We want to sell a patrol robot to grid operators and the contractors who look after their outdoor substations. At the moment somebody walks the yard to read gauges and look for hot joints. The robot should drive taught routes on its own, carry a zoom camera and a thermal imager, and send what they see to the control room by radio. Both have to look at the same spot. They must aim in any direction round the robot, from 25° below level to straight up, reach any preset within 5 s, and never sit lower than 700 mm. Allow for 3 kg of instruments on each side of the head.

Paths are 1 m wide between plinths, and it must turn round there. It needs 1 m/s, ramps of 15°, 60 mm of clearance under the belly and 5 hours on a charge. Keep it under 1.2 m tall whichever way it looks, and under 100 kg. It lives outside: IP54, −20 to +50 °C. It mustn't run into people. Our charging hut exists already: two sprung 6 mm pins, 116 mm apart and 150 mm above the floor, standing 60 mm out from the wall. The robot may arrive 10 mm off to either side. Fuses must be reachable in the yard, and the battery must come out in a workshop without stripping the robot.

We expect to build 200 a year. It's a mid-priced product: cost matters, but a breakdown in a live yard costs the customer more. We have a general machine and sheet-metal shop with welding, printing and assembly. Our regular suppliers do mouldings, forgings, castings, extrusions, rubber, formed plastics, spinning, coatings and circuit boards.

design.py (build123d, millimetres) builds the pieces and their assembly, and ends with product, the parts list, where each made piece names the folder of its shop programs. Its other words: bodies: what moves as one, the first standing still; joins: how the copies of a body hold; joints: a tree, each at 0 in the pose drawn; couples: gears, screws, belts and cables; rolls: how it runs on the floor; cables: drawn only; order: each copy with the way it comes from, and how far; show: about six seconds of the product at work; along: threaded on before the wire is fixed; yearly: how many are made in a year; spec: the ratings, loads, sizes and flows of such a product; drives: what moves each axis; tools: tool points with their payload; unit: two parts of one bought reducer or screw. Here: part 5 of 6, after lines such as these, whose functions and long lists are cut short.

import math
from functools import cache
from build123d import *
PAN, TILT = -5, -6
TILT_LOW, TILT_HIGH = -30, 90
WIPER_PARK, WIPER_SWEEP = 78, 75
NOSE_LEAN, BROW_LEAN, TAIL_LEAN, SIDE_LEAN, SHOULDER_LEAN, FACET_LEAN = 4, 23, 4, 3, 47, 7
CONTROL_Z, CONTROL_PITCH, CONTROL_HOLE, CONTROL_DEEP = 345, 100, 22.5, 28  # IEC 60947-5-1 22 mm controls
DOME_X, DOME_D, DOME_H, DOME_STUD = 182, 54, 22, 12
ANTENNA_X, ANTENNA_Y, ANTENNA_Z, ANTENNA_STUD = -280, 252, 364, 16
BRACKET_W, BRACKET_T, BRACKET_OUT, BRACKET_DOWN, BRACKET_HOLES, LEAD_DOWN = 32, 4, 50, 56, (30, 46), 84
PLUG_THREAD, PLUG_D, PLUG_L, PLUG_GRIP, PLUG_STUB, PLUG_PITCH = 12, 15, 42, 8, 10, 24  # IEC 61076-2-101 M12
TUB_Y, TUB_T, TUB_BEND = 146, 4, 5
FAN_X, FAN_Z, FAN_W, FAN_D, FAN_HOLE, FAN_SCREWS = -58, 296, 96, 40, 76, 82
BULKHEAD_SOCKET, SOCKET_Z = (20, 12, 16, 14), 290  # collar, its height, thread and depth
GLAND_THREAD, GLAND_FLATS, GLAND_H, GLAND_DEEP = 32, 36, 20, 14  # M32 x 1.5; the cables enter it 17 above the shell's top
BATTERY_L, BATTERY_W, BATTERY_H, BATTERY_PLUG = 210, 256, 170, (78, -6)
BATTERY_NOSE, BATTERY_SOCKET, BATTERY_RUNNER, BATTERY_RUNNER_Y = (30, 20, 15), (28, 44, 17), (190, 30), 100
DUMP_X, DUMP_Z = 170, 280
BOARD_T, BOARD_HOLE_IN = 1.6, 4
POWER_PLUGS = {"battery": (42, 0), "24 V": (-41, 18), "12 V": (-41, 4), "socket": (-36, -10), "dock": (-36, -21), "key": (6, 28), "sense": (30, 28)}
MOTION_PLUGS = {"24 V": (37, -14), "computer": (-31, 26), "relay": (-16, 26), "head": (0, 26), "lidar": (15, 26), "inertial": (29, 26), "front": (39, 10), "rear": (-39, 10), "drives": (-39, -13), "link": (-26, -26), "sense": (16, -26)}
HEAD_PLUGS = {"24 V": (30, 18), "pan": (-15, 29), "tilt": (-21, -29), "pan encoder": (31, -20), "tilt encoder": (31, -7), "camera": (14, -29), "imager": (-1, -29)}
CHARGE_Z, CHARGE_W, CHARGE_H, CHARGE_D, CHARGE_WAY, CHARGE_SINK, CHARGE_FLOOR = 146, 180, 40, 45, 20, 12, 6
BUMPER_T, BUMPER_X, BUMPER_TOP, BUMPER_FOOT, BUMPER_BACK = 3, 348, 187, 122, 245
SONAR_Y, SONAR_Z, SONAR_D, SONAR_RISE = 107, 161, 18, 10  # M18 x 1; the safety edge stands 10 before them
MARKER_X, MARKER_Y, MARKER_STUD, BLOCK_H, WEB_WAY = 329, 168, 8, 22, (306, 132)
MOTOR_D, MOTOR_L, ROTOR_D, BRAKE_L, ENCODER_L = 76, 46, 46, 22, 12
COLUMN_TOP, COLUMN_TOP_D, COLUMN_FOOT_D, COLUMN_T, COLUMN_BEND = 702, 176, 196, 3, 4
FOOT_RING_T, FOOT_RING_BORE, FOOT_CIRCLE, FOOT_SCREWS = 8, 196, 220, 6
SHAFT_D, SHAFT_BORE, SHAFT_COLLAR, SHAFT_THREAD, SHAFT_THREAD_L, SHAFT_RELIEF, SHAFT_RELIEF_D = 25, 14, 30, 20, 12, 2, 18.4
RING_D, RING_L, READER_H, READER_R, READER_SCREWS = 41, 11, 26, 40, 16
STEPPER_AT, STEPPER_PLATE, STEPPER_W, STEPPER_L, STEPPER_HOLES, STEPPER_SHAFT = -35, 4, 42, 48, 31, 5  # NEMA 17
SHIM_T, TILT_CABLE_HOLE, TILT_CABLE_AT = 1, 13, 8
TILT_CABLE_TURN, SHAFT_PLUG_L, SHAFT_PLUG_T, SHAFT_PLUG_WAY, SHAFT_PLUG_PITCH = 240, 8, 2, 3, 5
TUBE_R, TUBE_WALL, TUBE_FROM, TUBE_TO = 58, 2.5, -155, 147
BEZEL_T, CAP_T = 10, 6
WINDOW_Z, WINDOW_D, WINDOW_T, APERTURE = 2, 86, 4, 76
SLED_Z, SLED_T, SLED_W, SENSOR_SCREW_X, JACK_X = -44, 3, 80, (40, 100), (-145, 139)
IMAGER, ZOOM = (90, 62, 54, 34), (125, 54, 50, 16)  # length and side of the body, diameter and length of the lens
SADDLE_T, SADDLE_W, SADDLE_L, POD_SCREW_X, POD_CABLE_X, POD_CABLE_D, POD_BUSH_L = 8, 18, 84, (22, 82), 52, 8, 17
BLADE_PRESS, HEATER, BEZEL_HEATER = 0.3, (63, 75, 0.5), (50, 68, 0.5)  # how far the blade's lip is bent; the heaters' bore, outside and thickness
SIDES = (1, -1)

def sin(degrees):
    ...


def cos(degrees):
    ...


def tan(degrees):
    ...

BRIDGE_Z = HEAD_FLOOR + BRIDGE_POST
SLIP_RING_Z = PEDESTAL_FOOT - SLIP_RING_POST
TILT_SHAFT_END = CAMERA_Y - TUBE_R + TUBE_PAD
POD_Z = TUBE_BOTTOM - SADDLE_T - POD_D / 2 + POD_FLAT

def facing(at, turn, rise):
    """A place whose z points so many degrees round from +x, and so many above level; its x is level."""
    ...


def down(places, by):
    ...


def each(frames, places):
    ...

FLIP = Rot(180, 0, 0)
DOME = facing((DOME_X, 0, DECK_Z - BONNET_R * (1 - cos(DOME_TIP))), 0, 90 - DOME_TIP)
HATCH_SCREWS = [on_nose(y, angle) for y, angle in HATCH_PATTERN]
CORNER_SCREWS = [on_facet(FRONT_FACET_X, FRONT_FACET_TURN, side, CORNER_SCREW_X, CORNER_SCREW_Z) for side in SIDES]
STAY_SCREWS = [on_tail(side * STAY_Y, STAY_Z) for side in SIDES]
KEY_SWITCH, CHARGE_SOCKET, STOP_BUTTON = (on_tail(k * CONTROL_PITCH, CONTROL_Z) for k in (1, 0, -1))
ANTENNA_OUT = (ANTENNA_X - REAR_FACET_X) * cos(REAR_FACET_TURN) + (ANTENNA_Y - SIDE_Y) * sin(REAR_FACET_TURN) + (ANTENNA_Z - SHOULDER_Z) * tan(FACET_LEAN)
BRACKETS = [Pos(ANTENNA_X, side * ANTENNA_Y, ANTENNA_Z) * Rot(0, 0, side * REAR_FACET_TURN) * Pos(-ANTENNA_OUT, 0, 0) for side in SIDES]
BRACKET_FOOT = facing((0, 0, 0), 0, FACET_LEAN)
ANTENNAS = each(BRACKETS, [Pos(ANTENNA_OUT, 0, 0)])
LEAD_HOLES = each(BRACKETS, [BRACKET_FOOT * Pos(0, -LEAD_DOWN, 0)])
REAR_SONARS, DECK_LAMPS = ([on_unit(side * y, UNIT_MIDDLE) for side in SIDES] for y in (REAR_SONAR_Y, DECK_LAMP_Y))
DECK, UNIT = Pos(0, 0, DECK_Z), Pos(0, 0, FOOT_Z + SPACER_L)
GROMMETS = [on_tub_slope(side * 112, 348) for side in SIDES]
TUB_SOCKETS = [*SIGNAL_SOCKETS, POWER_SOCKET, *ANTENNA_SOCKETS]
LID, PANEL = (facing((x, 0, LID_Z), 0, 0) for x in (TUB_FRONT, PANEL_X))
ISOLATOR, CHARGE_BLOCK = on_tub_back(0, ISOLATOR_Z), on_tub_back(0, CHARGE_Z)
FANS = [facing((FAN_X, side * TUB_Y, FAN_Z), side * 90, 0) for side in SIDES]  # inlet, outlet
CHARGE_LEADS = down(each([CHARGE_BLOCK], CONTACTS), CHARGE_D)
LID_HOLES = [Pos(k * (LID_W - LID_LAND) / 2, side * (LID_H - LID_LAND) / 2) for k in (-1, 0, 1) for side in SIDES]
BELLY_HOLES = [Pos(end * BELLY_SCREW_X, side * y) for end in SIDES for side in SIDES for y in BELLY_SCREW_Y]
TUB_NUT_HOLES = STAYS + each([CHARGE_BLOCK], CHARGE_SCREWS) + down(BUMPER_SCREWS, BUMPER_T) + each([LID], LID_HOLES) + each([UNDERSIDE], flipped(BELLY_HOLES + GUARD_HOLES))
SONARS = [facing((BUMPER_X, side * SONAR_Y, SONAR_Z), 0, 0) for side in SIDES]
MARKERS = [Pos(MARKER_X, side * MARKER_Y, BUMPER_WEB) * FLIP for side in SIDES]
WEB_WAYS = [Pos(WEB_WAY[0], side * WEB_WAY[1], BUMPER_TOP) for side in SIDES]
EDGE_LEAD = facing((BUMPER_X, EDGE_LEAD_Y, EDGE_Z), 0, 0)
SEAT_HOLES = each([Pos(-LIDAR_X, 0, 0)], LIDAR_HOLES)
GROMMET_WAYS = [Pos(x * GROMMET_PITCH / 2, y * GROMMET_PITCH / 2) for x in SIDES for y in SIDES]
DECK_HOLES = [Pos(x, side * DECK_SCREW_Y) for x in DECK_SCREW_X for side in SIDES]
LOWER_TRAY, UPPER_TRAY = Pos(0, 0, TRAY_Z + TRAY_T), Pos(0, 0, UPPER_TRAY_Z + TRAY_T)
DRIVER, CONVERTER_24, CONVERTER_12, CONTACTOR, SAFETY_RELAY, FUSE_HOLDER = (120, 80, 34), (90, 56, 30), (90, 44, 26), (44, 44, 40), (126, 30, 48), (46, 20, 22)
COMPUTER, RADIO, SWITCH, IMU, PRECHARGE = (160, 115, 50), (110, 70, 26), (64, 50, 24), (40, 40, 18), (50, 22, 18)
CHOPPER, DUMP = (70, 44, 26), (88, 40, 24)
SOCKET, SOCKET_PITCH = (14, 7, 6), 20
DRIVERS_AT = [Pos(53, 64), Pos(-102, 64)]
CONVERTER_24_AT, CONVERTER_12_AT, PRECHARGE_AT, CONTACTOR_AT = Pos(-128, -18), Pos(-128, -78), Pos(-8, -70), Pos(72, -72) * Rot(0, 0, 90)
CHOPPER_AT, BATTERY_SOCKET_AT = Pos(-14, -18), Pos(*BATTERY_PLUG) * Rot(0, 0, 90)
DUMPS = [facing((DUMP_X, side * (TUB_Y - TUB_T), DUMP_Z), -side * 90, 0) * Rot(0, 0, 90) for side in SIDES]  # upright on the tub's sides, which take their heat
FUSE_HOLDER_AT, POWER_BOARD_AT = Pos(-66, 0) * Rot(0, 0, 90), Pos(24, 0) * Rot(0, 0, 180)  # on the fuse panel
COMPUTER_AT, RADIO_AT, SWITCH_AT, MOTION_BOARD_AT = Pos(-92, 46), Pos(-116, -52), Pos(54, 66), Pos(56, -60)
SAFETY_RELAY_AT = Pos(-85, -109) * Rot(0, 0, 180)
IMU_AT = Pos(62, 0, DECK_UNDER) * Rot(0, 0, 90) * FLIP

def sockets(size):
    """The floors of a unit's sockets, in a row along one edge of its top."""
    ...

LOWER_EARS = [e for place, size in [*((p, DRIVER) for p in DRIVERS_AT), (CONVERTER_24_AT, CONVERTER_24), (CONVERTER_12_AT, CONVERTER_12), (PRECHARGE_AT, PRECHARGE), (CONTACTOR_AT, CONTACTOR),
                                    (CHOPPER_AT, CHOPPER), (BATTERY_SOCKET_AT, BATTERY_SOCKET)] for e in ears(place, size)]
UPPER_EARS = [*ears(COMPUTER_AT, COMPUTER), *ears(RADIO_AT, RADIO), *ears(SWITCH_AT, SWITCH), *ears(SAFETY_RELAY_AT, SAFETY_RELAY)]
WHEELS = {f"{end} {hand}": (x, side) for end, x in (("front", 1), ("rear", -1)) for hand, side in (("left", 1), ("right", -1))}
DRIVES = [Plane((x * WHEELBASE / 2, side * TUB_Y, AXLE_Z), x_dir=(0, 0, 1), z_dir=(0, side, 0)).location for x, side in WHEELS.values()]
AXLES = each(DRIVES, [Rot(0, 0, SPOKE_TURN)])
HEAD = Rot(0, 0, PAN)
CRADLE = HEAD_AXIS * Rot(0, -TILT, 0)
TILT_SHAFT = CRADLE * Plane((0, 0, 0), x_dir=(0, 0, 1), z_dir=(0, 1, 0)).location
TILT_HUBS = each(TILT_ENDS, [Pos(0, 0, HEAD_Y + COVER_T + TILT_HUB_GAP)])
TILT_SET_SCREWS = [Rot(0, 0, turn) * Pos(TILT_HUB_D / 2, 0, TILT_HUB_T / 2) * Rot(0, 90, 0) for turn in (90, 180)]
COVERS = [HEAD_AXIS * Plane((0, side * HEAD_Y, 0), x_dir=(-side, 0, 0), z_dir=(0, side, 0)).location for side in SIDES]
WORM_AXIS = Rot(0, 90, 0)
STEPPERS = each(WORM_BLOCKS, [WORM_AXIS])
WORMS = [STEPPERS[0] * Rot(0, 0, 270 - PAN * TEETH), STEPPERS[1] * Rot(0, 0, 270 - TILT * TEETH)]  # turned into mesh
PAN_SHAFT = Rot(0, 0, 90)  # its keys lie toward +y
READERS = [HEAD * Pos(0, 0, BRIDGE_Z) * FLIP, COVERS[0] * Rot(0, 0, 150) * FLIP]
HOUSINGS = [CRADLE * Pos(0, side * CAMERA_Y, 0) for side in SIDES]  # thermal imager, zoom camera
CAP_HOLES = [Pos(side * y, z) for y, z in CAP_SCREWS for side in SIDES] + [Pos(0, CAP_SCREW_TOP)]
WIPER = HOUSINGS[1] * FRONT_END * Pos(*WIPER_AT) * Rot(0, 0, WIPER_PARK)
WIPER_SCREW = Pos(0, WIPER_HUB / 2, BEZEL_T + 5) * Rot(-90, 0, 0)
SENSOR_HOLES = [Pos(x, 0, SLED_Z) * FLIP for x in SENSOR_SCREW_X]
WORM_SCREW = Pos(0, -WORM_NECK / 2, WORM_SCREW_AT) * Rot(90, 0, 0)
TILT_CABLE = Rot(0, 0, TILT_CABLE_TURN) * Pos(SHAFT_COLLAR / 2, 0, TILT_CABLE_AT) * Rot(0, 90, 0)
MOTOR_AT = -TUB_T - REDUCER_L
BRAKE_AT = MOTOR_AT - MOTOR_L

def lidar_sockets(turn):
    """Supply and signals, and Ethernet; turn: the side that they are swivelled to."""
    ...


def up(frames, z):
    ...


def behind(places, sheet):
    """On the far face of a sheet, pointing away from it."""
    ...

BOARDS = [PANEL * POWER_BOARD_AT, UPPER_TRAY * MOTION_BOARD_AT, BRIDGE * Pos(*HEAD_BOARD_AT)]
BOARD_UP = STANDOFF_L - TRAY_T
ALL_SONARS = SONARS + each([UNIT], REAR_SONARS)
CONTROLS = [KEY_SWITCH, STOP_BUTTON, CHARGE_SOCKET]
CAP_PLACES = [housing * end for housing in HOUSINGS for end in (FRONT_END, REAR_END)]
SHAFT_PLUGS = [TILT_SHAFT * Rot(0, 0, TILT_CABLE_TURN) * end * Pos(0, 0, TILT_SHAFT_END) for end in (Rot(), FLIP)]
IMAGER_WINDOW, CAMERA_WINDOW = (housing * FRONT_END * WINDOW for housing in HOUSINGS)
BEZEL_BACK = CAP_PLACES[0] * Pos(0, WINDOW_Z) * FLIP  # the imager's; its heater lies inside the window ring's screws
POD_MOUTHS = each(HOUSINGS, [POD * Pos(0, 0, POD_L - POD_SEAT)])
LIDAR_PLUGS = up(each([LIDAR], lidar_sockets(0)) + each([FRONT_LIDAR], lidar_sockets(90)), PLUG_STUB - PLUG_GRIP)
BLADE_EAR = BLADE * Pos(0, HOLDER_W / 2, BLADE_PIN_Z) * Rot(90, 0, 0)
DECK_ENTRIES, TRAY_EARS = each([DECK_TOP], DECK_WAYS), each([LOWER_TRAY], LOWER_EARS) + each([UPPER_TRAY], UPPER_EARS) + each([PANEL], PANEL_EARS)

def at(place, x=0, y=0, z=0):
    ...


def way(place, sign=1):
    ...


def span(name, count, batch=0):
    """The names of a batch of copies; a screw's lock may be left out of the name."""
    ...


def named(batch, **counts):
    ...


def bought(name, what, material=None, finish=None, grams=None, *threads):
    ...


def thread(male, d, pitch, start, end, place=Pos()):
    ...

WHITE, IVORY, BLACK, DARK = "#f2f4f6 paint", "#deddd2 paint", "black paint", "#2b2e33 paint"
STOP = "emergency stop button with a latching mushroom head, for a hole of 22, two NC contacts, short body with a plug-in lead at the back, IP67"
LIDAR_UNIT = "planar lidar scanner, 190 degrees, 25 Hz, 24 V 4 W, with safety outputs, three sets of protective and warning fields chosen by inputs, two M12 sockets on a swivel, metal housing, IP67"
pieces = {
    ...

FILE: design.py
    **bought("Converter 24 V", "DC-DC converter 28 to 60 V in, 24 V 8 A out", "aluminium", "aluminium", 290), **bought("Converter 12 V", "DC-DC converter 28 to 60 V in, 12 V 3 A out", "aluminium", "aluminium", 190),
    **bought("Computer", "sealed industrial computer 15 to 36 V 25 W, with CAN, two Ethernet ports and six serial ports", "aluminium", "grey paint", 1200), **bought("Wireless bridge", "wireless bridge 802.11n with remote-control receiver, 12 V 6 W", "aluminium", "aluminium", 240),
    **bought("Ethernet switch", "Ethernet switch, five ports, 12 V 2 W", "steel", "blue paint", 130), **bought("Inertial unit", "inertial measurement unit 24 V, RS485", "aluminium", "orange paint", 60),
    **{name: entry for name, turn in (("Lidar", 0), ("Front lidar", 90))
       for entry in bought(name, LIDAR_UNIT, "aluminium 6061-T6", "black plastic", 250, *(thread(False, 4, 0.7, 0, -8, p) for p in SEAT_HOLES), *(thread(True, PLUG_THREAD, 1, 0, PLUG_STUB, p) for p in lidar_sockets(turn))).values()},
    **bought("Ultrasonic sensor", "ultrasonic sensor M18 x 1, range 1.5 m, 24 V, RS485, plug-in lead at the back, IP67", "stainless steel 304", "chrome", 30, thread(True, SONAR_D, 1, 0, -16)),
    **bought("Safety edge", "rubber safety edge 22 x 20 with switch strip, self-adhesive, 308 long", "rubber EPDM", "black rubber", 90),
    **bought("Marker lamp", "LED marker lamp 24 V 1 W on an M8 stud, IP67", "PC", "#f4f0d8 plastic", 18, thread(True, MARKER_STUD, 0.75, -10, -BUMPER_T - BLOCK_H - 6)),
    **bought("Deck lamp", "LED ring lamp 50 mm, 24 V 2 W, on an M22 body, IP67", "PC", "#f4f0d8 plastic", 20, thread(True, 22, 1.5, 0, -13)),
    **bought("Satellite antenna", "GNSS receiver in a dome antenna, 9 to 36 V 1 W, RS232, screw mount M12", "ASA", "#e6ebf7 plastic", 60, thread(True, DOME_STUD, 1.5, 0, -12)),
    **bought("Rod antenna", "glass-fibre rod antenna 2.4 GHz 3 dBi on a spring foot, N bulkhead", "glass fibre", "#9a9fa3 plastic", 110, thread(True, ANTENNA_STUD, 1, 0, -22)),
    **bought("Stub antenna", "stub antenna 433 MHz, N bulkhead", "ASA", "#dfe3e0 plastic", 70, thread(True, ANTENNA_STUD, 1, 0, -22)),
    **bought("Antenna plug", "N plug with boot", "brass", "nickel", 30, thread(False, ANTENNA_STUD, 1, 0, -10)),
    **bought("Power switch", "key selector switch 22 mm, off, on, reset and brake release, short body with a plug-in lead at the back, IP67", "PA6", "black plastic", 60, thread(True, 22, 1.5, 0, -13)),
    **bought("Stop button", STOP, "PA6", "yellow plastic", 42, thread(True, 22, 1.5, 0, -13)), **bought("Stop button head", STOP, "PA6", "red plastic", 14),
    **bought("Charge socket", "charging socket 48 V 15 A with cap and pilot contact, M22, plug-in lead at the back, IP67", "PA6", "black plastic", 35, thread(True, 22, 1.5, 0, -13)),
    **bought("Zoom camera", "network zoom camera block 1080p, 30 x, 12 V 6 W", "steel", BLACK, 420, *(thread(False, 4, 0.7, 0, -8, p) for p in down(SENSOR_HOLES, SLED_T))),
    **bought("Thermal imager", "network thermal imager 640 x 480 with autofocus, 12 V 4 W", "aluminium", BLACK, 480, *(thread(False, 4, 0.7, 0, -8, p) for p in down(SENSOR_HOLES, SLED_T))),
    **bought("Camera window", "toughened glass window 86 x 4, coated", "glass", "clear", 58), **bought("Germanium window", "germanium window 56 x 3, coated", "germanium", "#a9a6a0 paint", 39),
    **bought("Window heater", "self-limiting PTC heating foil, ring 63 x 75, 12 V 5 W, self-adhesive", "PET", "black plastic", 1),
    **bought("Bezel heater", "self-limiting PTC heating foil, ring 50 x 68, 12 V 3 W, self-adhesive", "PET", "black plastic", 1),
    **bought("Fill lamp", "sealed LED lamp module 52 mm, 12 V 5 W", "aluminium", "#3a3d3a paint", 70), **bought("Microphone", "weatherproof microphone module 52 mm, 12 V", "ASA", "#deddd2 plastic", 40),
}

wheel_copies = lambda k: named(k, Axle=1, Axle_bearing_inner_ring=2, Reducer_key=1, Hub_key=1, Reducer_output=1, Wheel_hub=1, Hub_washer=1, Hub_nut=1, Rim=1, Rim_ring=1, Rim_screw=4, Tyre=1, Inner_tube=1, Wheel_screw=4)
worm_copies = lambda k: named(k, Worm=1, Worm_bearing_inner_ring=2, Stepper_rotor=1, Worm_set_screw=1)
bodies = {
    "chassis": ["Tub floor-1"],
    **{f"{name} wheel": wheel_copies(k) for k, name in enumerate(WHEELS)},
    **{f"{name} rotor": span("Wheel motor rotor", 1, k) for k, name in enumerate(WHEELS)},
    "head": [*named(0, Head_housing=1, Left_cover=1, Right_cover=1, Cover_dowel=4, Cover_screw=12, Taper_bearing_cup=4, Pan_sleeve=1, Pan_seal=1, Sleeve_screw=4, Encoder_reader=2, Pan_reader_screw=2, Tilt_reader_screw=2, Slip_ring_rotor=1,
                    Cable_tube=1, Bridge=1, Bridge_post=3, Bridge_screw=3, Post_screw=3, Worm_block=2, Worm_bearing_outer_ring=4, Worm_circlip=4, Stepper=2, Stepper_screw=8, Block_screw=4, Head_board=1,
                    Sleeve_gasket=1, Cover_gasket=2, Block_screw_seal=4, Post_screw_seal=3, Reader_screw_seal=2, Tube_grommet=1, Worm_shim=2, Head_vent=1), *named(2, Board_standoff=4, Board_screw=4, Shaft_seal=2)],
    "pan worm": worm_copies(0),
    "tilt worm": worm_copies(1),
    "cameras": [*named(0, Tilt_shaft=1, Shaft_bush=1, Shim=1, Tilt_hub=2, Stop_pin=2, Hub_set_screw=4, Housing_screw=8, Imager_tube=1, Camera_tube=1, Cap_gasket=4, Imager_bezel=1, Camera_bezel=1, Rear_cap=2, Cap_screw=10, Camera_window=1, Germanium_window=1,
                       Window_ring=1, Window_ring_screw=3, Sled=2, Thermal_imager=1, Zoom_camera=1, Sled_screw=4, Imager_hood=1, Camera_hood=1, Hood_spacer=4, Hood_screw=4, Pod_bush=2, Saddle=2, Pod=2, Pod_screw=4, Microphone=1, Fill_lamp=1, Wiper_motor=1,
                       Hub_seal=2, Hub_gasket=2, Window_heater=1, Bezel_heater=1, Sled_set_screw=4, Hood_buffer=4, Bezel_screw=10, Cap_gasket_stop=20, Desiccant=2, Shaft_plug=2),
                *named(1, Worm_wheel=1, Encoder_ring=1, Taper_bearing_cone=2), *span("Shaft key", 5)[2:], "Window O-ring-1"],
    "wiper": named(0, Wiper_shaft=1, Wiper_hub=1, Wiper_insert=2, Wiper_set_screw=1, Wiper_arm=1, Wiper_arm_screw=1, Blade_holder=1, Blade_pin=1, Wiper_blade=1),
}


def joined(how, firsts, seconds):
    """Each of the firsts to its share of the seconds."""
    return [[first, seconds[k * len(seconds) // len(firsts)], how] for k, first in enumerate(firsts)]


TUBES, MODULE_NUTS = ["Imager tube-1", "Camera tube-1"], span("Module nut", len(TRAY_EARS))
MODULE_SCREWS = span("Module screw", len(TRAY_EARS) + 2)

EAR_SETS = [slice(len(LOWER_EARS)), slice(len(LOWER_EARS), len(LOWER_EARS + UPPER_EARS)), slice(len(LOWER_EARS + UPPER_EARS), len(TRAY_EARS))]
LOWER_NUTS, UPPER_NUTS, PANEL_NUTS = (MODULE_NUTS[part] for part in EAR_SETS)
LOWER_SCREWS, UPPER_SCREWS, PANEL_SCREWS = (MODULE_SCREWS[part] for part in EAR_SETS)
joins = [
    *joined("weld", named(0, Tub_side=2, Bulkhead=2, Battery_stop=2, Tub_rim=1), ["Tub floor-1"]), *joined("weld", span("Tub side", 2), ["Tub rim-1"]),  # TIG; the outer seams run all round, and the battery's stops are welded at their ends
    *(join for side in span("Tub side", 2) for join in joined("weld", [*span("Bulkhead", 2), "Fuse panel-1"], [side])), ["Foot ring-1", "Column-1", "weld"], ["Sensor cowl-1", "Cowl base-1", "weld"],
    *joined("press", span("Clinch nut", 16), span("Tub side", 2) * 2), *joined("press", span("Tub nut", len(TUB_NUT_HOLES)), ["Tub floor-1"]), *joined("press", span("Bulkhead nut", 4), span("Bulkhead", 2)),  # clinched
    *joined("press", span("Post nut", 4) + LOWER_NUTS, ["Lower tray-1"]), *joined("press", UPPER_NUTS, ["Upper tray-1"]), *joined("press", span("Cowl nut", 4), ["Cowl base-1"]),  # clinched
    *joined("press", PANEL_NUTS, ["Fuse panel-1"]), *joined("press", span("Fan nut", 8), span("Tub side", 2)), *joined("press", span("Resistor nut", 4), span("Tub side", 2)),  # clinched
    *joined("press", span("Board standoff", 12), ["Fuse panel-1", "Upper tray-1", "Bridge-1"]),  # clinched
    *joined("press", span("Insert", 2), ["Left corner block-1", "Right corner block-1"]), *joined("press", span("Hatch insert", len(HATCH_SCREWS)), ["Shell-1"]), *joined("press", span("Wiper insert", 2), ["Wiper hub-1"]),  # knurled and melted in
    *joined("press", span("Axle bearing inner ring", 8), span("Axle", 4)), *joined("press", span("Worm bearing inner ring", 4), span("Worm", 2)),
    *joined("press", span("Shaft seal", 6), [*span("Axle housing", 4), "Left cover-1", "Right cover-1"]), ["Pan seal-1", "Pan sleeve-1", "press"], ["Blade pin-1", "Blade holder-1", "press"], ["Rain seal-1", "Pedestal-1", "press"],
    *joined("press", span("Taper bearing cup", 4), ["Pan sleeve-1", "Pan sleeve-1", "Left cover-1", "Right cover-1"]),
    ["Tube seal-1", "Pan shaft-1", "press"],
    *joined("press", span("Cover dowel", 4), ["Head housing-1"]), *joined("press", span("Stop pin", 2), span("Tilt hub", 2)),  # the covers shut both kinds of pin in
    *joined("press", span("Pod bush", 2), TUBES), *joined("press", span("Hub seal", 2), span("Tilt hub", 2)), ["Tube grommet-1", "Cable tube-1", "press"],  # rubber that grips by its own stretch
    *joined("press", span("Cap gasket stop", 20), span("Cap gasket", 4)), *joined("press", span("Shaft plug", 2), ["Tilt shaft-1"]),  # rubber that grips by its own stretch
    *joined("snap", span("Cable entry", 2) + span("Lead grommet", 2), ["Tub floor-1"]), *joined("snap", span("Bumper grommet", 2), ["Bumper-1"]),
    *joined("snap", span("Antenna grommet", 2), ["Shell-1"]), ["Tube grommet-1", "Bridge-1", "snap"],
    *joined("snap", span("Axle circlip", 4), span("Axle housing", 4)), *joined("snap", span("Worm circlip", 4), span("Worm block", 2)),
    ["Deck gasket-1", "Tub rim-1", "glue"], ["Lid gasket-1", "Tub floor-1", "glue"], ["Safety edge-1", "Bumper-1", "glue"], *joined("glue", span("Battery pad", 4), ["Lower tray-1"]),  # self-adhesive
    *joined("glue", span("Hood buffer", 4), TUBES), ["Window heater-1", "Camera window-1", "glue"], ["Bezel heater-1", "Imager bezel-1", "glue"], ["Belly gasket-1", "Belly plate-1", "glue"], *joined("glue", span("Desiccant", 2), span("Rear cap", 2)),  # self-adhesive
    ["Cable tube-1", "Slip ring rotor-1", "glue"], ["Encoder ring-2", "Tilt shaft-1", "glue"], ["Shaft bush-1", "Tilt shaft-1", "glue"],  # epoxy
    *joined("glue", span("Deck gasket stop", len(DECK_HOLES)), ["Tub rim-1"]), *joined("glue", span("Belly gasket stop", len(BELLY_HOLES)), ["Belly plate-1"]), *joined("glue", span("Gasket stop", len(LID_HOLES)), ["Tub floor-1"]),  # epoxy, so that they stay when the cover is off
    ["Camera window-1", "Camera bezel-1", "glue"], ["Microphone-1", "Pod-1", "glue"], ["Fill lamp-1", "Pod-2", "glue"], *joined("glue", span("Shaft plug", 2), span("Tilt hub", 2)),  # elastic sealant
]


def hinge(name, on, place, sign=1, **more):
    return {"name": name, "type": "hinge", "on": on, "moves": more.pop("moves", name), "at": at(place), "axis": way(place, sign), **more}


joints = [
    *(hinge(f"{name} {part}", "chassis", drive * Pos(0, 0, z), side) for part, z in (("wheel", 33), ("rotor", MOTOR_AT)) for (name, (_, side)), drive in zip(WHEELS.items(), DRIVES)),
    hinge("pan", "chassis", Pos(0, 0, COLUMN_TOP), moves="head"),
    hinge("tilt", "head", TILT_SHAFT, -1, moves="cameras", range=[TILT_LOW - TILT, TILT_HIGH - TILT]),  # the stop pins meet 3 degrees past either end
    hinge("pan worm", "head", WORMS[0]),
    hinge("tilt worm", "head", WORMS[1]),
    hinge("wiper", "cameras", WIPER * Pos(0, 0, BEZEL_T / 2), range=[-WIPER_SWEEP, 0]),
]


def put(copies, place=Pos(), travel=30, sign=1):
    """The copies come down the z of the place; with sign -1, up it."""
    return {"put": [copies] if isinstance(copies, str) else copies, "from": way(place, sign), "travel": travel}


def reach_in(copies, place, travel, *moves):
    """From behind the place, by a way round corners."""
    return {"put": [copies] if isinstance(copies, str) else copies, "path": [way(place, -travel), *moves]}


def one_by_one(copies, places, travel=25, sign=1):
    return [put(copy, place, travel, sign) for copy, place in zip(copies, places)]


def group(name, *steps):
    return {"group": name, "steps": list(steps)}


def first(*copies):
    return {"put": list(copies)}


def tub_steps():
    side = lambda k: [group(f"side {k + 1}", first(f"Tub side-{k + 1}"), put(span("Clinch nut", 4, k) + span("Clinch nut", 4, k + 2) + span("Fan nut", 4, k), DRIVES[k], 12, -1), put(span("Resistor nut", 2, k), DRIVES[k], 12)), put(f"@side {k + 1}", DRIVES[k])]
    bulkhead = lambda k: [group(f"bulkhead {k + 1}", first(f"Bulkhead-{k + 1}"), put(span("Bulkhead nut", 2, k), FLIP, 12)), put(f"@bulkhead {k + 1}", travel=330)]
    panel = [group("fuse panel", first("Fuse panel-1"), put(span("Board standoff", 4) + PANEL_NUTS, PANEL, 15, -1)), put("@fuse panel", DRIVES[1], 300)]
    sockets = named(0, Signal_socket=3, Power_socket=1, Antenna_socket=2)
    return [first("Tub floor-1"), *one_by_one(span("Tub nut", len(TUB_NUT_HOLES)), TUB_NUT_HOLES, 12, -1), put(span("Battery stop", 2)), *side(0), *panel, *side(1), *bulkhead(0), *bulkhead(1), put("Tub rim-1"),  # now welded and coated
            *one_by_one(span("Cable entry", 2), GROMMETS), put(span("Lead grommet", 2), ISOLATOR), *one_by_one(sockets, TUB_SOCKETS),
            *(reach_in(nut, place, 25, [-0.6 * place.position.X, -place.position.Y, 0], [0, 0, 150]) for nut, place in zip(span("Socket nut", 6), TUB_SOCKETS)),
            put("Battery isolator-1", ISOLATOR, 60), reach_in("Isolator nut-1", ISOLATOR, 70, [0, 0, 200]), put(span("Shell stay", 2), ISOLATOR),
            *(step for k, unit in enumerate(("Filter fan-1", "Outlet filter-1")) for step in (put(unit, FANS[k]), put(span("Fan screw", 4, k), FANS[k], 50))),
            *(reach_in(copies, place * FLIP, 40, [-10, 0, 34], [-DUMP_X, 0, 0], [0, 0, 200]) for k, place in enumerate(DUMPS) for copies in (f"Dump resistor-{k + 1}", span("Resistor screw", 2, k)))]  # on thermal paste


def drive_steps(k):
    axle, name, n = AXLES[k], f"drive {k + 1}", k + 1
    rings = lambda j: [f"Axle bearing {ring} ring-{2 * k + j}" for ring in ("inner", "outer")]
    return [group(name, first(f"Axle-{n}"), put(rings(1), axle, 50, -1), put(rings(2), axle, 80), put(f"Reducer key-{n}", axle * WORM_AXIS), put(f"Axle housing-{n}", axle, 130), put(f"Axle circlip-{n}", axle, 40, -1), put(f"Shaft seal-{n}", axle, 65),
                  put(f"Flange O-ring-{n}", axle, 35, -1), put(f"Hub key-{n}", axle * WORM_AXIS, 60),
                  put(named(k, Reducer_housing=1, Reducer_output=1, Wheel_motor_stator=1, Wheel_motor_rotor=1, Wheel_brake=1, Wheel_encoder=1), axle, 35, -1), put(span("Reducer screw seal", 4, k), axle), put(span("Reducer screw", 4, k), axle)),
            put(f"@{name}", axle, 145), put(span("Flange screw", 4, k), axle)]


def wheel_steps(k):
    axle, name, n = AXLES[k], f"wheel {k + 1}", k + 1
    return [put(f"Wheel hub-{n}", axle, 55), put(f"Hub washer-{n}", axle), put(f"Hub nut-{n}", axle),
            group(name, first(f"Rim-{n}"), put([f"Tyre-{n}", f"Inner tube-{n}"], axle, 95, -1), put(f"Rim ring-{n}", axle, 20, -1), put(span("Rim screw", 4, k), axle, 20, -1)),
            put(f"@{name}", axle, 100), put(span("Wheel screw", 4, k), axle)]


def fitting_steps():
    front = SONARS[0]
    return [group("bumper", first("Bumper-1"), put(span("Bumper grommet", 2)), put("Safety edge-1", front), put(span("Ultrasonic sensor", 2), front), put(span("Sensor nut", 2), front, 16, -1),
                  put("Lidar seat-1", FLIP, 70), group("front lidar", first("Front lidar-1"), put(span("Lidar plug", 2, 1), LIDAR_PLUGS[2])), put("@front lidar", FLIP, 70), put(span("Front lidar screw", 2)),
                  *(step for k, hand in enumerate(("Left", "Right")) for step in (group(f"{hand} corner", first(f"{hand} corner block-1"), put(f"Insert-{k + 1}", CORNER_SCREWS[k])), put(f"@{hand} corner"))),
                  put(span("Marker lamp", 2), FLIP, 40), put(span("Marker nut", 2))),
            put("@bumper", front), put(span("Bumper screw", 4), front), put("Lidar guard-1", FLIP), put(span("Guard screw", 4), FLIP),
            group("charge block", first("Charge block-1"), put(span("Charge contact", 2), CHARGE_BLOCK), put(span("Contact screw", 4), CHARGE_BLOCK)), put("@charge block", CHARGE_BLOCK), put(span("Charge block screw", 2), CHARGE_BLOCK, 60),
            group("lower tray", first("Lower tray-1"), put(span("Post nut", 4) + LOWER_NUTS, FLIP), put(span("Battery pad", 4), FLIP),
                  put([*span("Servo driver", 2), "Converter 24 V-1", "Converter 12 V-1", "Precharge resistor-1", "Contactor-1", "Brake chopper-1", "Battery socket-1"]), put(LOWER_SCREWS), put(span("Tray post", 4))),
            put("@lower tray", travel=160), put(span("Tray screw", 4)), put(["Power board-1", "Main fuse-1"], LID, 80), put(span("Board screw", 4) + PANEL_SCREWS, LID, 80),
            group("upper tray", first("Upper tray-1"), put(span("Board standoff", 4, 1) + UPPER_NUTS, FLIP), put("Motion board-1"), put(span("Board screw", 4, 1)),
                  put(["Computer-1", "Wireless bridge-1", "Ethernet switch-1", "Safety relay-1"]), put(UPPER_SCREWS)),
            put("@upper tray", travel=100), put(span("Tray screw", 4, 1)), put("Deck gasket-1"), put(span("Deck gasket stop", len(DECK_HOLES))),
            put("Lid gasket-1", LID), put(span("Gasket stop", 6), LID), put("Service lid-1", LID), put(span("Lid screw seal", 6), LID), put(span("Lid screw", 6), LID)]


def battery_steps():
    """The last to go in and the first to come out: the robot stands on trestles with its isolator off, and a jack carries the belly plate."""
    count = len(BELLY_HOLES)
    return [group("battery", first("Belly plate-1"), put("Drain valve-1", FLIP), put("Drain nut-1"), put("Belly gasket-1"), put(span("Belly gasket stop", count)), put("Battery-1")),
            put("@battery", FLIP, 200), put(span("Belly screw seal", count), FLIP), put(span("Belly screw", count), FLIP)]


def worm_group(k):
    """Worm and wheel are packed with PAO grease, and the block is shifted in its holes to set the backlash."""
    axis, n = STEPPERS[k], k + 1
    rings = lambda j: [f"Worm bearing {ring} ring-{2 * k + j}" for ring in ("inner", "outer")]
    return group(f"worm drive {n}", first(f"Worm-{n}"), put(rings(1), axis, 10, -1), put(rings(2), axis, 10), put(f"Worm block-{n}", axis, 70, -1), put(f"Worm circlip-{2 * k + 1}", axis, 10, -1),
                 put(f"Worm shim-{n}", axis, 10), put(f"Worm circlip-{2 * k + 2}", axis, 10), put([f"Stepper-{n}", f"Stepper rotor-{n}"], axis, 30, -1), put(span("Stepper screw", 4, k), axis, 12), put(span("Worm set screw", 1, k), WORMS[k] * WORM_SCREW, 8))


def wiper_steps():
    return [group("wiper", first("Wiper hub-1"), put("Wiper insert-1", WIPER * WIPER_SCREW, 8), put("Wiper insert-2", WIPER, 8), put("Wiper arm-1", WIPER), put(span("Wiper arm screw", 1), WIPER),
                  put(["Blade holder-1", "Wiper blade-1"], WIPER, 15, -1), put("Blade pin-1", BLADE_EAR, 12, -1)),
            put("@wiper", WIPER), put(span("Wiper set screw", 1), WIPER * WIPER_SCREW, 8)]


def housing_steps(k):
    """The housing goes on the shaft with its back open; the leads from the shaft are sealed and plugged in, and then it is closed in dry air."""
    n, rear = k + 1, CAP_PLACES[2 * k + 1]
    return [housing_group(k), put(f"@housing {n}", TILT_HUBS[k]), *one_by_one(span("Hub set screw", 2, k), each([TILT_HUBS[k]], TILT_SET_SCREWS)),
            reach_in(f"Shaft plug-{n}", SHAFT_PLUGS[k] * FLIP, 18, way(rear, 190)), *gasket_steps(2 * k + 1),
            group(f"rear cap {n}", first(f"Rear cap-{n}"), put(f"Desiccant-{n}", rear, 15, -1)), put(f"@rear cap {n}", rear), put(span("Cap screw", len(CAP_HOLES), k), rear)]


def gasket_steps(k):
    return [group(f"cap gasket {k + 1}", first(f"Cap gasket-{k + 1}"), put(span("Cap gasket stop", len(CAP_HOLES), k), CAP_PLACES[k], 10)), put(f"@cap gasket {k + 1}", CAP_PLACES[k])]


def housing_group(k):
    n, tube, hub, front = k + 1, ("Imager", "Camera")[k], TILT_HUBS[k], CAP_PLACES[2 * k]
    glazing = [[put("Window O-ring-1", front), put("Germanium window-1", front), put("Window ring-1", front), put(span("Window ring screw", 3), front), put("Bezel heater-1", front, 15, -1)],
               [put("Camera window-1", front), put("Window heater-1", front, 15, -1), put(["Wiper motor-1", "Wiper shaft-1"], front, 25, -1)]][k]
    return group(f"housing {n}", first(f"{tube} tube-1"), group(f"hub {n}", first(f"Tilt hub-{n}"), put(f"Stop pin-{n}", hub, 15, -1), put(f"Hub seal-{n}", hub, 15, -1), put(f"Hub gasket-{n}", hub, 15)),
                 put(f"@hub {n}", hub, 20, -1), put(span("Housing screw", 4, k), hub, 25, -1),
                 put(f"Pod bush-{n}", CRADLE, 10, -1), put(f"Saddle-{n}", CRADLE, 15, -1), put(f"Pod-{n}", CRADLE, 10, -1), put(span("Pod screw", 2, k), CRADLE, 75, -1), put(("Microphone-1", "Fill lamp-1")[k], front),
                 group(f"sled {n}", first(f"Sled-{n}"), put(("Thermal imager-1", "Zoom camera-1")[k], CRADLE), put(span("Sled screw", 2, k), CRADLE, 15, -1)), put(f"@sled {n}", front, 310), put(span("Sled set screw", 2, k), CRADLE, 25, -1),
                 group(f"bezel {n}", first(f"{tube} bezel-1"), *glazing), *gasket_steps(2 * k), put(f"@bezel {n}", front, 55), put(span("Bezel screw", len(CAP_HOLES), k), front),
                 *(wiper_steps() if k else []),
                 put(span("Hood spacer", 2, k) + span("Hood buffer", 2, k), CRADLE), put(f"{tube} hood-1", CRADLE, 60), put(span("Hood screw", 2, k), CRADLE))


def head_group():
    left, right, radial = COVERS[0], COVERS[1], PAN_SHAFT * WORM_AXIS
    lifted = lambda copy, rise: {"put": [copy], "path": [[0, 0, rise], [v * 120 for v in way(left)]]}
    return group("head",
                 group("pan bearings", first("Pan sleeve-1"), put("Taper bearing cup-1"), put("Taper bearing cup-2", FLIP),
                       group("pan shaft", first("Pan shaft-1"), put("Tube seal-1", FLIP), put("Taper bearing cone-2", travel=100)), put("@pan shaft", FLIP, 110), put("Pan seal-1", FLIP, 40), put("Cone spacer-1", travel=85), put("Taper bearing cone-1", travel=70), put(span("Shaft key", 2), radial, 45), put("Sleeve gasket-1", travel=70)),
                 first("Head housing-1"), put("Head vent-1", FLIP), put("@pan bearings", FLIP, 70), put(span("Sleeve screw", 4), FLIP), lifted("Worm wheel-1", 52), lifted("Encoder ring-1", 24), lifted("Shaft nut-2", 12),
                 group("bridge", first("Bridge-1"), put(span("Board standoff", 4, 2), FLIP), put("Tube grommet-1"), put("Encoder reader-1", FLIP), put(span("Pan reader screw", 2)), put(span("Bridge post", 3), FLIP), put(span("Bridge screw", 3)), put("Head board-1"), put(span("Board screw", 4, 2))),
                 put("@bridge", right, 130), put(span("Post screw seal", 3), FLIP), put(span("Post screw", 3), FLIP),
                 worm_group(0), put("@worm drive 1", left, 60), put(span("Block screw seal", 2), FLIP), put(span("Block screw", 2), FLIP),
                 group("pedestal", first("Pedestal-1"), put("Rain seal-1")), put("@pedestal", FLIP, 75), put("Shaft nut-1", FLIP),
                 put(span("Slip ring post", 3), FLIP), put("Cable tube-1", FLIP, 155), put(["Slip ring-1", "Slip ring rotor-1"], FLIP), put(span("Slip ring screw", 3), FLIP),  # both mouths are open: its supply lead, the pan stepper and the pan reader are plugged in
                 put(span("Cover dowel", 2), left), put(span("Cover dowel", 2, 1), right), put("Cover gasket-1", left), put("Cover gasket-2", right),
                 group("tilt drive", first("Right cover-1"), put("Taper bearing cup-4", left),
                       group("tilt shaft", first("Tilt shaft-1"), put("Shaft bush-1", TILT_SHAFT * TILT_CABLE), put("Shaft key-5", CRADLE), put("Worm wheel-2", right, 80), put("Taper bearing cone-4", right, 50), put("Encoder ring-2", left, 65), put("Shim-1", left, 55)),
                       put("@tilt shaft", left, 55), put("Shaft seal-6", right, 35), worm_group(1), put("@worm drive 2", FLIP, 40), put(span("Block screw seal", 2, 1), right), put(span("Block screw", 2, 1), right)),
                 put("@tilt drive", right, 175), put(span("Cover screw", 6, 1), right),  # the cameras' leads are fed through the tilt shaft from the open left mouth, and the rest is plugged in
                 group("left cover", first("Left cover-1"), put("Taper bearing cup-3", right), put("Taper bearing cone-3", right), put("Encoder reader-2", right), put(span("Reader screw seal", 2), left), put(span("Tilt reader screw", 2), left)),
                 put("@left cover", left, 65), put(span("Cover screw", 6), left), put("Shaft seal-5", left, 35), put(["Shaft key-3", "Shaft key-4"], CRADLE, 80),
                 *housing_steps(0), *housing_steps(1))


def top_group():
    tail, brackets = STOP_BUTTON, each(BRACKETS, [BRACKET_FOOT])
    return group("top", first("Deck plate-1"), put(span("Guide pin", 2), FLIP), put(span("Deck entry", 2)), put(span("Deck entry nut", 2), FLIP), put("Inertial unit-1", FLIP), put(MODULE_SCREWS[-2:], FLIP),
                 group("shell", first("Shell-1"), *one_by_one(span("Hatch insert", len(HATCH_SCREWS)), HATCH_SCREWS, 10), put("Satellite antenna-1", DOME), put("Dome nut-1", DOME, 15, -1),
                       *(step for k, place in enumerate(brackets) for step in (put(f"Antenna bracket-{k + 1}", place), put(span("Bracket screw", 2, k), place),
                         put(span("Bracket washer", 2, k), place, 15, -1), put(span("Bracket nut", 2, k), place, 15, -1), put(f"Antenna grommet-{k + 1}", place)))),
                 put("@shell", travel=260), put(span("Foot spacer", 4)),
                 put(["Power switch-1", "Charge socket-1"], tail, 50), put(["Stop button-1", "Stop button head-1"], tail, 50), put("Control plate-1", tail, 50, -1), put(span("Control nut", 3), tail, 50, -1),
                 group("sensor unit", first("Cowl base-1"), put(span("Cowl nut", 4)), {"put": ["Sensor cowl-1"], "from": [-sin(25), 0, cos(25)], "travel": 110}, put(span("Ultrasonic sensor", 2, 1) + span("Deck lamp", 2), REAR_SONARS[0]),
                       reach_in(span("Sensor nut", 2, 1) + span("Control nut", 5)[3:], REAR_SONARS[0], 30, [0, 0, -80]),
                       group("rear lidar", first("Lidar-1"), put(span("Lidar plug", 2), LIDAR_PLUGS[0])), put("@rear lidar", LIDAR_PLUGS[0], 80, -1), put(span("Lidar screw", 2), FLIP)),
                 put("@sensor unit"), put(span("Cowl screw seal", 4), FLIP), put(span("Cowl screw", 4), FLIP),
                 group("mast", group("column", first("Column-1"), put("Foot ring-1", FLIP)), head_group(), first("@column"), put("Pedestal gasket-1"), put("@head", travel=120), put(span("Pedestal screw", 4), FLIP)),
                 put("@mast"), put(span("Foot screw seal", FOOT_SCREWS), FLIP), put(span("Foot screw", FOOT_SCREWS), FLIP))


order = [
    *tub_steps(), *(step for k in range(4) for step in drive_steps(k)), *fitting_steps(),
    top_group(), put("@top", travel=260),  # while it hangs over the tub, the shell's leads are plugged into the tub's sockets, and the deck's into the upper tray's units
    reach_in(span("Deck screw", 2), DECK, 170, [-30, 0, 0], [0, 0, -200]), put(span("Deck screw", len(DECK_HOLES))[2:], FLIP), *one_by_one(span("Skirt screw", 4), CORNER_SCREWS + STAY_SCREWS),
    put("Hatch-1", SONARS[0]), *one_by_one(span("Hatch screw", len(HATCH_SCREWS)), HATCH_SCREWS),
    put(["Rod antenna-1", "Stub antenna-1"]), put(span("Antenna nut", 2), FLIP), put(span("Antenna plug", 2), FLIP, 15),
    *(step for k in range(4) for step in wheel_steps(k)), *battery_steps(),
]


# ---- Cables
# Their plugs, their ties and the spare length for lifting the top and the trays aren't drawn
BEND, STUB = 3.6, 8  # bends in diameters; the straight length at a terminal
FRAMES = {"chassis": Pos(), "head": HEAD, "cameras": CRADLE}
RED, GREY, BLUE, ORANGE, YELLOW, RUBBER = (f"{colour} rubber" for colour in ("red", "grey", "blue", "orange", "yellow", "black"))


def spot(place, x=0, y=0, z=0):
    return (place * Pos(x, y, z)).position


def cable(d, finish, *route):
    """A place at either end is a terminal, and one between is a hole, passed down its z.
    Vectors are corners, and so are tuples, in the frame of the body last named."""
    body, corners, stub = "chassis", [], BEND * d + STUB
    stops = [stop for stop in route if not isinstance(stop, str)]
    for stop in route:
        if isinstance(stop, str):
            body = stop
        elif isinstance(stop, Location):
            corners += [(body, spot(stop, z=z)) for z in ((0, stub) if stop is stops[0] else (stub, 0) if stop is stops[-1] else (stub, -stub))]
        else:
            corners.append((body, stop if isinstance(stop, Vector) else spot(FRAMES[body], *stop)))
    ways = [(b - a).normalized() for (_, a), (_, b) in zip(corners, corners[1:])]
    points = [(*corners[0], ways[0])]
    for (body, corner), before, after in zip(corners[1:], ways, ways[1:]):
        setback = BEND * d * tan(before.get_angle(after) / 2)
        points += [(body, corner - before * setback, before), (body, corner + after * setback, after)] if setback > 1 else [(body, corner, (before + after).normalized())]
    return {"d": d, "finish": finish, "through": [[body, [round(v, 2) for v in point], [round(v, 3) for v in heading]] for body, point, heading in (*points, (*corners[-1], ways[-1]))]}


def terminals(place, size):
    """Two in each socket of a unit."""
    return each(each([place], sockets(size)), [Pos(-side * SOCKET[0] / 4, 0) for side in SIDES])


def plugs(board, places):
    return {name: board * Pos(x, y, BOARD_UP + BOARD_T) for name, (x, y) in places.items()}


def drive_lead(k, part):
    """On top of a wheel's motor, brake or encoder."""
    radius, z = {"motor": (MOTOR_D / 2, MOTOR_AT - MOTOR_L / 2), "brake": (34, BRAKE_AT - 14), "encoder": (24, BRAKE_AT - BRAKE_L - 5)}[part]
    return DRIVES[k] * Pos(radius, 0, z) * Rot(0, 90, 0)


def up_the_tube(x, y):
    return ["head", (x, y, SLIP_RING_Z + 10), (x, y, BRIDGE_Z + 28)]


def through_shaft(side, reach, across, along, depth):
    """In at the tilt shaft's side hole, and out at its left (1) or right (-1) end."""
    hole = TILT_SHAFT * TILT_CABLE * Pos(-along, across, -SHAFT_COLLAR / 2)
    plug = TILT_SHAFT * TILT_CABLE * Pos(TILT_CABLE_AT, math.copysign(SHAFT_PLUG_PITCH / 2, across), math.copysign(SHAFT_PLUG_PITCH / 2, depth) - SHAFT_COLLAR / 2)
    return ["cameras", spot(hole, z=reach), spot(hole, z=depth), *(spot(plug, -side * (TILT_SHAFT_END + past)) for past in (-20, 18))]


def through_gland(place, d):
    return [spot(place, z=GLAND_H + BEND * d + 1), spot(place, z=-GLAND_DEEP - BEND * d - 1)]


def into_pod(k):
    return [spot(HOUSINGS[k], POD_CABLE_X, 0, SLED_Z - 7), spot(HOUSINGS[k], POD_CABLE_X, 0, POD_Z), spot(POD_MOUTHS[k])]


def lidar_loop(side):
    """Slack in the cowl, for drawing the rear lidar's plugs out into the open."""
    return [(x, side * y, z) for x, y, z in ((-232, 52, 438), (-232, 80, 438), (-206, 80, 440))]


def antenna_lead(k):
    return [spot(ANTENNAS[k], z=-50), spot(LEAD_HOLES[k], z=(ANTENNA_OUT - LEAD_DOWN * sin(FACET_LEAN)) / cos(FACET_LEAN)), spot(LEAD_HOLES[k], z=-22)]


FRONT_DRIVER, REAR_DRIVER = (terminals(LOWER_TRAY * place, DRIVER) for place in DRIVERS_AT)
RAIL_24, RAIL_12, RELAY = terminals(LOWER_TRAY * CONVERTER_24_AT, CONVERTER_24), terminals(LOWER_TRAY * CONVERTER_12_AT, CONVERTER_12), terminals(UPPER_TRAY * SAFETY_RELAY_AT, SAFETY_RELAY)
POLES, FUSE, RESISTOR = terminals(LOWER_TRAY * CONTACTOR_AT, CONTACTOR), terminals(PANEL * FUSE_HOLDER_AT, FUSE_HOLDER), terminals(LOWER_TRAY * PRECHARGE_AT, PRECHARGE)
CONTACTOR_TOP = LOWER_TRAY * CONTACTOR_AT * Pos(0, 10, CONTACTOR[2])  # coil and mirror contact, and a tab on the drivers' pole
TORQUE_OFF = each(each([LOWER_TRAY], DRIVERS_AT), [Pos(DRIVER[0] / 2 - 6, SOCKET[1] - DRIVER[1] / 2, DRIVER[2])])  # with the brakes' supply
ENCODER_OUT = each(TORQUE_OFF, [Pos(12 - DRIVER[0], 0)])
MONITOR, CHOP = terminals(UPPER_TRAY * SAFETY_RELAY_AT * Rot(0, 0, 180), SAFETY_RELAY), terminals(LOWER_TRAY * CHOPPER_AT, CHOPPER)
DUMP_LEADS = each(DUMPS, [Pos(DUMP[0] / 2 - 14, 0, DUMP[2])])
HOST, WIRELESS, PORTS = terminals(UPPER_TRAY * COMPUTER_AT, COMPUTER), terminals(UPPER_TRAY * RADIO_AT, RADIO), terminals(UPPER_TRAY * SWITCH_AT, SWITCH)
POWER, MOTION, CONTROL = (plugs(board, places) for board, places in zip(BOARDS, (POWER_PLUGS, MOTION_PLUGS, HEAD_PLUGS)))
PACK, STATOR = LOWER_TRAY * Pos(*BATTERY_PLUG, BATTERY_SOCKET[2]), Pos(0, 0, SLIP_RING_Z - 38) * FLIP
ENTRIES = each(GROMMETS, GROMMET_WAYS)
COLUMN_WAYS, UNIT_WAYS = (each([entry], GROMMET_WAYS) for entry in DECK_ENTRIES)
HEATER_TAB = CAMERA_WINDOW * FLIP * Pos(0, -(HEATER[0] + HEATER[1]) / 4, HEATER[2])
BEZEL_TAB = BEZEL_BACK * Pos(0, 1 - BEZEL_HEATER[1] / 2, BEZEL_HEATER[2])  # at the foil's edge, so that the lead passes over the imager
MARKER_STUDS, SONAR_BACKS, UNIT_LAMPS = behind(MARKERS, BUMPER_T + BLOCK_H + 6), behind(ALL_SONARS, 16), behind(each([UNIT], DECK_LAMPS), 13)
KEY_BACK, STOP_BACK, CHARGE_BACK = behind(CONTROLS, CONTROL_DEEP)
OUTSIDE, INSIDE = (dict(zip(("key", "stop", "dome", "charge", "rod", "stub"), ends)) for ends in (up(TUB_SOCKETS, BULKHEAD_SOCKET[1]), behind(TUB_SOCKETS, BULKHEAD_SOCKET[3])))
FAN_LEAD = FANS[0] * Pos(0, FAN_HOLE / 2 - 28, -TUB_T - 2) * FLIP
LIDAR_LEADS = up(LIDAR_PLUGS, PLUG_L)
IMAGER_BACK, CAMERA_BACK = (housing * facing((TUBE_TO - 1 - size[0] - size[3], 0, WINDOW_Z), 180, 0) for housing, size in zip(HOUSINGS, (IMAGER, ZOOM)))

# Rails
#   36 V, 40 A: battery, main fuse, isolator; from there the contactor and the power board. The battery reports charge, current and heat by CAN, and below 5 C it warms its cells before it takes a charge.
#   36 V drives, 4 x 6.5 A rated: contactor to both servo drivers; each driver feeds two motors (15 A peak each, for 3 s), switches their brakes and reads their encoders.
#   Braking: the chopper lies on the drivers' side of the contactor. When the battery is cold, full or cut off, it holds the bus at 46 V with both dump resistors: 515 W at most, 200 W steadily.
#   36 V switched by the key, power board: 7.5 A fuse to the 24 V converter and the precharge resistor, 3 A fuse to the 12 V converter. Dock contacts and socket charge with 10 A, through ideal diodes and a 15 A fuse.
#   24 V, 8 A: four brakes 1.2 A, through the safety relay. Motion board: computer 3 A; safety relay and front lidar 0.75 A; head 3 A, with RS485, through the safety relay; rear lidar 0.5 A; inertial unit, four ultrasonic sensors and four lamps 1.1 A, with RS485.
#   12 V, 3 A: wireless bridge, Ethernet switch, the satellite receiver (supply and RS232 share its socket and lead), and the filter fan, which runs above 35 C.
#   24 V in the head, over the slip ring: two stepper drivers, 1.9 A moving and 0.6 A at rest; 12 V 2 A for the cameras, both heaters, the lamp and the wiper's bridge, with the lamp off while the wiper or the head moves; 3.3 V for both encoder readers.
#   Emergency stop: on the button, a plug in the charge socket or a fault, the drivers ramp down. After 0.4 s the safety relay takes both torque-off channels, the brakes' supply and the contactor away.
#     The button also cuts the head's 24 V, at once. The key resets it, if the mirror contact shows the contactor open; the resistor has charged the drivers by then.
#   Fields: the relay reads speed and direction from the drivers' encoder outputs, and chooses the front lidar's protective field: 0.7 m wide; 0.8 m long at full speed, 0.25 to 0.3 m/s, 0.12 to 0.1 m/s.
#     The warning field and the ultrasonic sensors, which also hear a kerb, slow the robot first. The shortest field clears the foot of a ramp of 25 degrees.
#   Protective stop: the field or the safety edge takes torque and brakes' supply away, and leaves the contactor in. The relay gives both back by itself, 2 s after field and edge are clear.
#     If they stay blocked, the computer asks by Modbus to back away: the relay gives torque while all wheels run backward under 0.1 m/s, as they do onto the dock.
#   Towing: the key's last position lifts the brakes, with the torque off; if the battery is flat, a pack on the charge socket feeds them.
cables = [
    # Battery and drives
    cable(6, RED, PACK * Pos(12, -5), (265, -48, 306), FUSE[0]),
    cable(6, RED, FUSE[3], (260, 59, 316), (-211, 131, 286), ISOLATOR * Pos(-5, 0, -42) * FLIP),
    cable(6, RED, ISOLATOR * Pos(5, 0, -42) * FLIP, (-198, -60, 258), (-162, -73, 309), POLES[0]),
    cable(5, RED, POLES[3], FRONT_DRIVER[5]),
    cable(5, RED, POLES[2], REAR_DRIVER[5]),
    cable(5, RUBBER, PACK * Pos(-4, 6), (70, 10, 321), FRONT_DRIVER[4]),
    cable(5, RUBBER, PACK * Pos(-12, 0), (-86, 28, 315), REAR_DRIVER[4]),
    cable(3, RED, RAIL_24[6], RESISTOR[3]),
    cable(3, RED, RESISTOR[0], CONTACTOR_TOP * Pos(12, 0)),
    cable(4, RED, CONTACTOR_TOP * Pos(12, 7), CHOP[5]),
    cable(4, RUBBER, PACK * Pos(4, 0), CHOP[4]),
    cable(4, ORANGE, CHOP[1], DUMP_LEADS[0]),
    cable(4, ORANGE, CHOP[2], DUMP_LEADS[1]),
    cable(5, ORANGE, FRONT_DRIVER[9], (125, 41, 311), drive_lead(0, "motor")),
    cable(5, ORANGE, FRONT_DRIVER[1], (99, -2, 305), drive_lead(1, "motor")),
    cable(5, ORANGE, REAR_DRIVER[0], (-211, 46, 303), drive_lead(2, "motor")),
    cable(5, ORANGE, REAR_DRIVER[8], (-198, -67, 288), drive_lead(3, "motor")),
    cable(3, RUBBER, FRONT_DRIVER[8], (110, 42, 304), drive_lead(0, "brake")),
    cable(3, RUBBER, FRONT_DRIVER[0], (131, -20, 268), drive_lead(1, "brake")),
    cable(3, RUBBER, REAR_DRIVER[1], (-196, -7, 285), drive_lead(2, "brake")),
    cable(3, RUBBER, REAR_DRIVER[9], (-106, 34, 314), (-199, 7, 274), drive_lead(3, "brake")),
    cable(3, GREY, FRONT_DRIVER[7], (115, 21, 294), drive_lead(0, "encoder")),
    cable(3, GREY, FRONT_DRIVER[3], (124, 4, 279), drive_lead(1, "encoder")),
    cable(3, GREY, REAR_DRIVER[2], (-205, 46, 285), drive_lead(2, "encoder")),
    cable(3, GREY, REAR_DRIVER[6], (-206, -23, 287), drive_lead(3, "encoder")),
    cable(3, GREY, MOTION["drives"], (43, -12, 367), FRONT_DRIVER[6]),
    cable(3, GREY, FRONT_DRIVER[2], (-25, 44, 305), REAR_DRIVER[7]),
    cable(3, GREY, REAR_DRIVER[3], (-77, 42, 303), PACK * Pos(12, 6)),
    # Power board, converters and fan
    cable(4, RED, POLES[1], (250, -47, 303), POWER["battery"] * Pos(0, 2.5)),

    cable(4, RUBBER, PACK * Pos(-4, -6), (249, -51, 330), POWER["battery"] * Pos(0, -2.5)),
    cable(4, RUBBER, POWER["24 V"], (249, 35, 315), RAIL_24[7]),
    cable(4, RUBBER, POWER["12 V"], (251, 57, 311), RAIL_12[7]),
    cable(5, RUBBER, CHARGE_BACK, (-260, -32, 334), (-283, -41, 326), OUTSIDE["charge"]),
    cable(5, RUBBER, INSIDE["charge"] * Pos(-2.5, 0), (-136, -5, 298), (258, 46, 306), POWER["socket"]),
    cable(4, RED, spot(CHARGE_LEADS[0], z=CHARGE_D), spot(CHARGE_LEADS[0], z=-26), (-182, -76, 290), (255, 26, 321), POWER["dock"] * Pos(2.5, 0)),
    cable(4, RUBBER, spot(CHARGE_LEADS[1], z=CHARGE_D), spot(CHARGE_LEADS[1], z=-26), (-189, 60, 298), (253, 79, 305), POWER["dock"] * Pos(-2.5, 0)),
    cable(4, RUBBER, KEY_BACK, (-271, 56, 331), OUTSIDE["key"]),
    cable(3, RUBBER, INSIDE["key"] * Pos(-3, 0), (-92, 67, 307), (241, 46, 304), POWER["key"]),
    cable(3, GREY, POWER["sense"], (242, -22, 296), (85, -81, 360), MOTION["sense"]),
    cable(4, RUBBER, RAIL_24[4], (-40, -52, 322), (46, -67, 369), MOTION["24 V"]),
    cable(3, RUBBER, RAIL_12[0], (-197, -89, 327), (-180, -84, 369), WIRELESS[0]),
    cable(3, RUBBER, RAIL_12[3], (-29, -54, 324), PORTS[5]),
    cable(3, RUBBER, RAIL_12[1], (-104, 32, 310), FAN_LEAD),
    cable(3, RUBBER, RAIL_12[5], INSIDE["dome"] * Pos(-3, 0)),
    # Stop circuit
    cable(3, RUBBER, MOTION["relay"], RELAY[0]),
    cable(3, RUBBER, RAIL_24[5], (-36, -48, 323), (-41, -84, 389), RELAY[2]),
    cable(4, RUBBER, MOTION["head"], RELAY[1]),
    cable(3, YELLOW, RELAY[4], (-55, -91, 389), (-1, -77, 322), CONTACTOR_TOP * Pos(-8, 0)),
    cable(4, YELLOW, RELAY[5], TORQUE_OFF[0]),
    cable(4, YELLOW, RELAY[6], (-75, -85, 394), (-32, -35, 322), TORQUE_OFF[1]),
    cable(3, YELLOW, MONITOR[11], (-24, -78, 391), (-12, -50, 322), ENCODER_OUT[0]),
    cable(3, YELLOW, MONITOR[9], (-32, -80, 391), (-24, -60, 316), ENCODER_OUT[1]),
    cable(3, GREY, MONITOR[3], HOST[4]),
    cable(3, YELLOW, EDGE_LEAD * FLIP, WEB_WAYS[1] * Pos(0, 2.2) * FLIP, (282, -114, 338), ENTRIES[5], (-64, -104, 391), RELAY[7]),
    cable(3, YELLOW, LIDAR_LEADS[2], WEB_WAYS[0] * Pos(2, -1.5) * FLIP, (282, 115, 336), ENTRIES[2], RELAY[8]),  # supply, both safety outputs, and the choice of field
    cable(4, YELLOW, STOP_BACK, (-269, -59, 336), OUTSIDE["stop"]),
    cable(4, YELLOW, INSIDE["stop"], (-162, -92, 394), RELAY[11]),
    cable(3, YELLOW, INSIDE["key"] * Pos(3, 0), (-159, -55, 385), RELAY[9]),
    cable(3, YELLOW, INSIDE["charge"] * Pos(3, 0), (-157, -86, 388), RELAY[10]),
    # Computer, radio and sensors
    cable(4, RUBBER, MOTION["computer"], (-9, -15, 397), HOST[13]),
    cable(3, GREY, MOTION["link"], HOST[11]),
    cable(3, BLUE, PORTS[0], (-39, 13, 397), HOST[8]),
    cable(3, BLUE, PORTS[1], (-46, -63, 373), WIRELESS[9]),
    cable(3, BLUE, LIDAR_LEADS[3], WEB_WAYS[0] * Pos(-2, -1.5) * FLIP, (283, 142, 333), ENTRIES[3], (127, 51, 365), HOST[9]),
    cable(3, RUBBER, DOME * Pos(0, 0, -12) * FLIP, OUTSIDE["dome"]),
    cable(3, GREY, INSIDE["dome"] * Pos(3, 0), (-53, -2, 397), HOST[6]),
    cable(4, RUBBER, *antenna_lead(0), (-284, 133, 290), OUTSIDE["rod"]),
    cable(4, RUBBER, *antenna_lead(1), (-284, -133, 290), OUTSIDE["stub"]),
    cable(4, RUBBER, INSIDE["rod"], (-171, -29, 374), WIRELESS[3]),
    cable(4, RUBBER, INSIDE["stub"], (-171, -90, 373), WIRELESS[2]),
    cable(3, GREY, MOTION["inertial"], terminals(IMU_AT, IMU)[0]),
    cable(3, RUBBER, LIDAR_LEADS[0], *lidar_loop(1), *through_gland(UNIT_WAYS[2], 3), (-7, -31, 378), MOTION["lidar"]),
    cable(3, BLUE, LIDAR_LEADS[1], *lidar_loop(-1), *through_gland(UNIT_WAYS[1], 3), (-46, 24, 395), PORTS[2]),
    cable(3, GREY, UNIT_LAMPS[0] * Pos(4, 0), *through_gland(UNIT_WAYS[0], 3), (-98, -12, 392), MOTION["rear"]),
    cable(3, GREY, UNIT_LAMPS[0] * Pos(-4, 0), SONAR_BACKS[2]),
    cable(3, GREY, UNIT_LAMPS[0] * Pos(0, -6), UNIT_LAMPS[1] * Pos(-4, 0)),
    cable(3, GREY, UNIT_LAMPS[1] * Pos(4, 0), SONAR_BACKS[3]),
    cable(3, GREY, SONAR_BACKS[0], WEB_WAYS[0] * Pos(0, 2.2) * FLIP, (317, 151, 228), MARKER_STUDS[0] * Pos(-2, 0)),
    cable(3, GREY, SONAR_BACKS[1], (305, -122, 162), WEB_WAYS[1] * Pos(0, -2.2) * FLIP, (317, -151, 228), MARKER_STUDS[1] * Pos(-2, 0)),
    cable(3, GREY, MARKER_STUDS[0] * Pos(2, 0), (274, 128, 346), ENTRIES[0], (136, 6, 368), MOTION["front"] * Pos(0, 2.5)),
    cable(3, GREY, MARKER_STUDS[1] * Pos(2, 0), (275, -131, 343), ENTRIES[6], (107, -58, 360), MOTION["front"] * Pos(0, -2.5)),
    # Up the column to the slip ring
    cable(4, RUBBER, STATOR * Pos(0, 4), *through_gland(COLUMN_WAYS[1], 4), RELAY[3]),
    cable(3, BLUE, STATOR * Pos(-4, -2), *through_gland(COLUMN_WAYS[2], 3), PORTS[3]),
    cable(3, BLUE, STATOR * Pos(4, -2), *through_gland(COLUMN_WAYS[0], 3), PORTS[4]),
    # Head
    cable(3.5, RUBBER, *up_the_tube(2.5, 0), (-3, 12, 813), CONTROL["24 V"]),
    cable(2.5, RUBBER, "head", CONTROL["pan"], (-52, 55, 805), STEPPERS[0] * Pos(-STEPPER_W / 2, 13, STEPPER_AT - 8) * Rot(0, -90, 0)),
    cable(2.5, RUBBER, "head", CONTROL["tilt"], (-57, -35, 832), STEPPERS[1] * Pos(0, -STEPPER_W / 2, STEPPER_AT - 10) * Rot(90, 0, 0)),
    cable(2, GREY, "head", CONTROL["pan encoder"], (-3, -23, 801), READERS[0] * Pos(READER_R - 4, 12, 14) * Rot(-90, 0, 0)),
    cable(2, GREY, "head", CONTROL["tilt encoder"], (13, 20, 832), READERS[1] * Pos(READER_R - 1, 0, READER_H)),
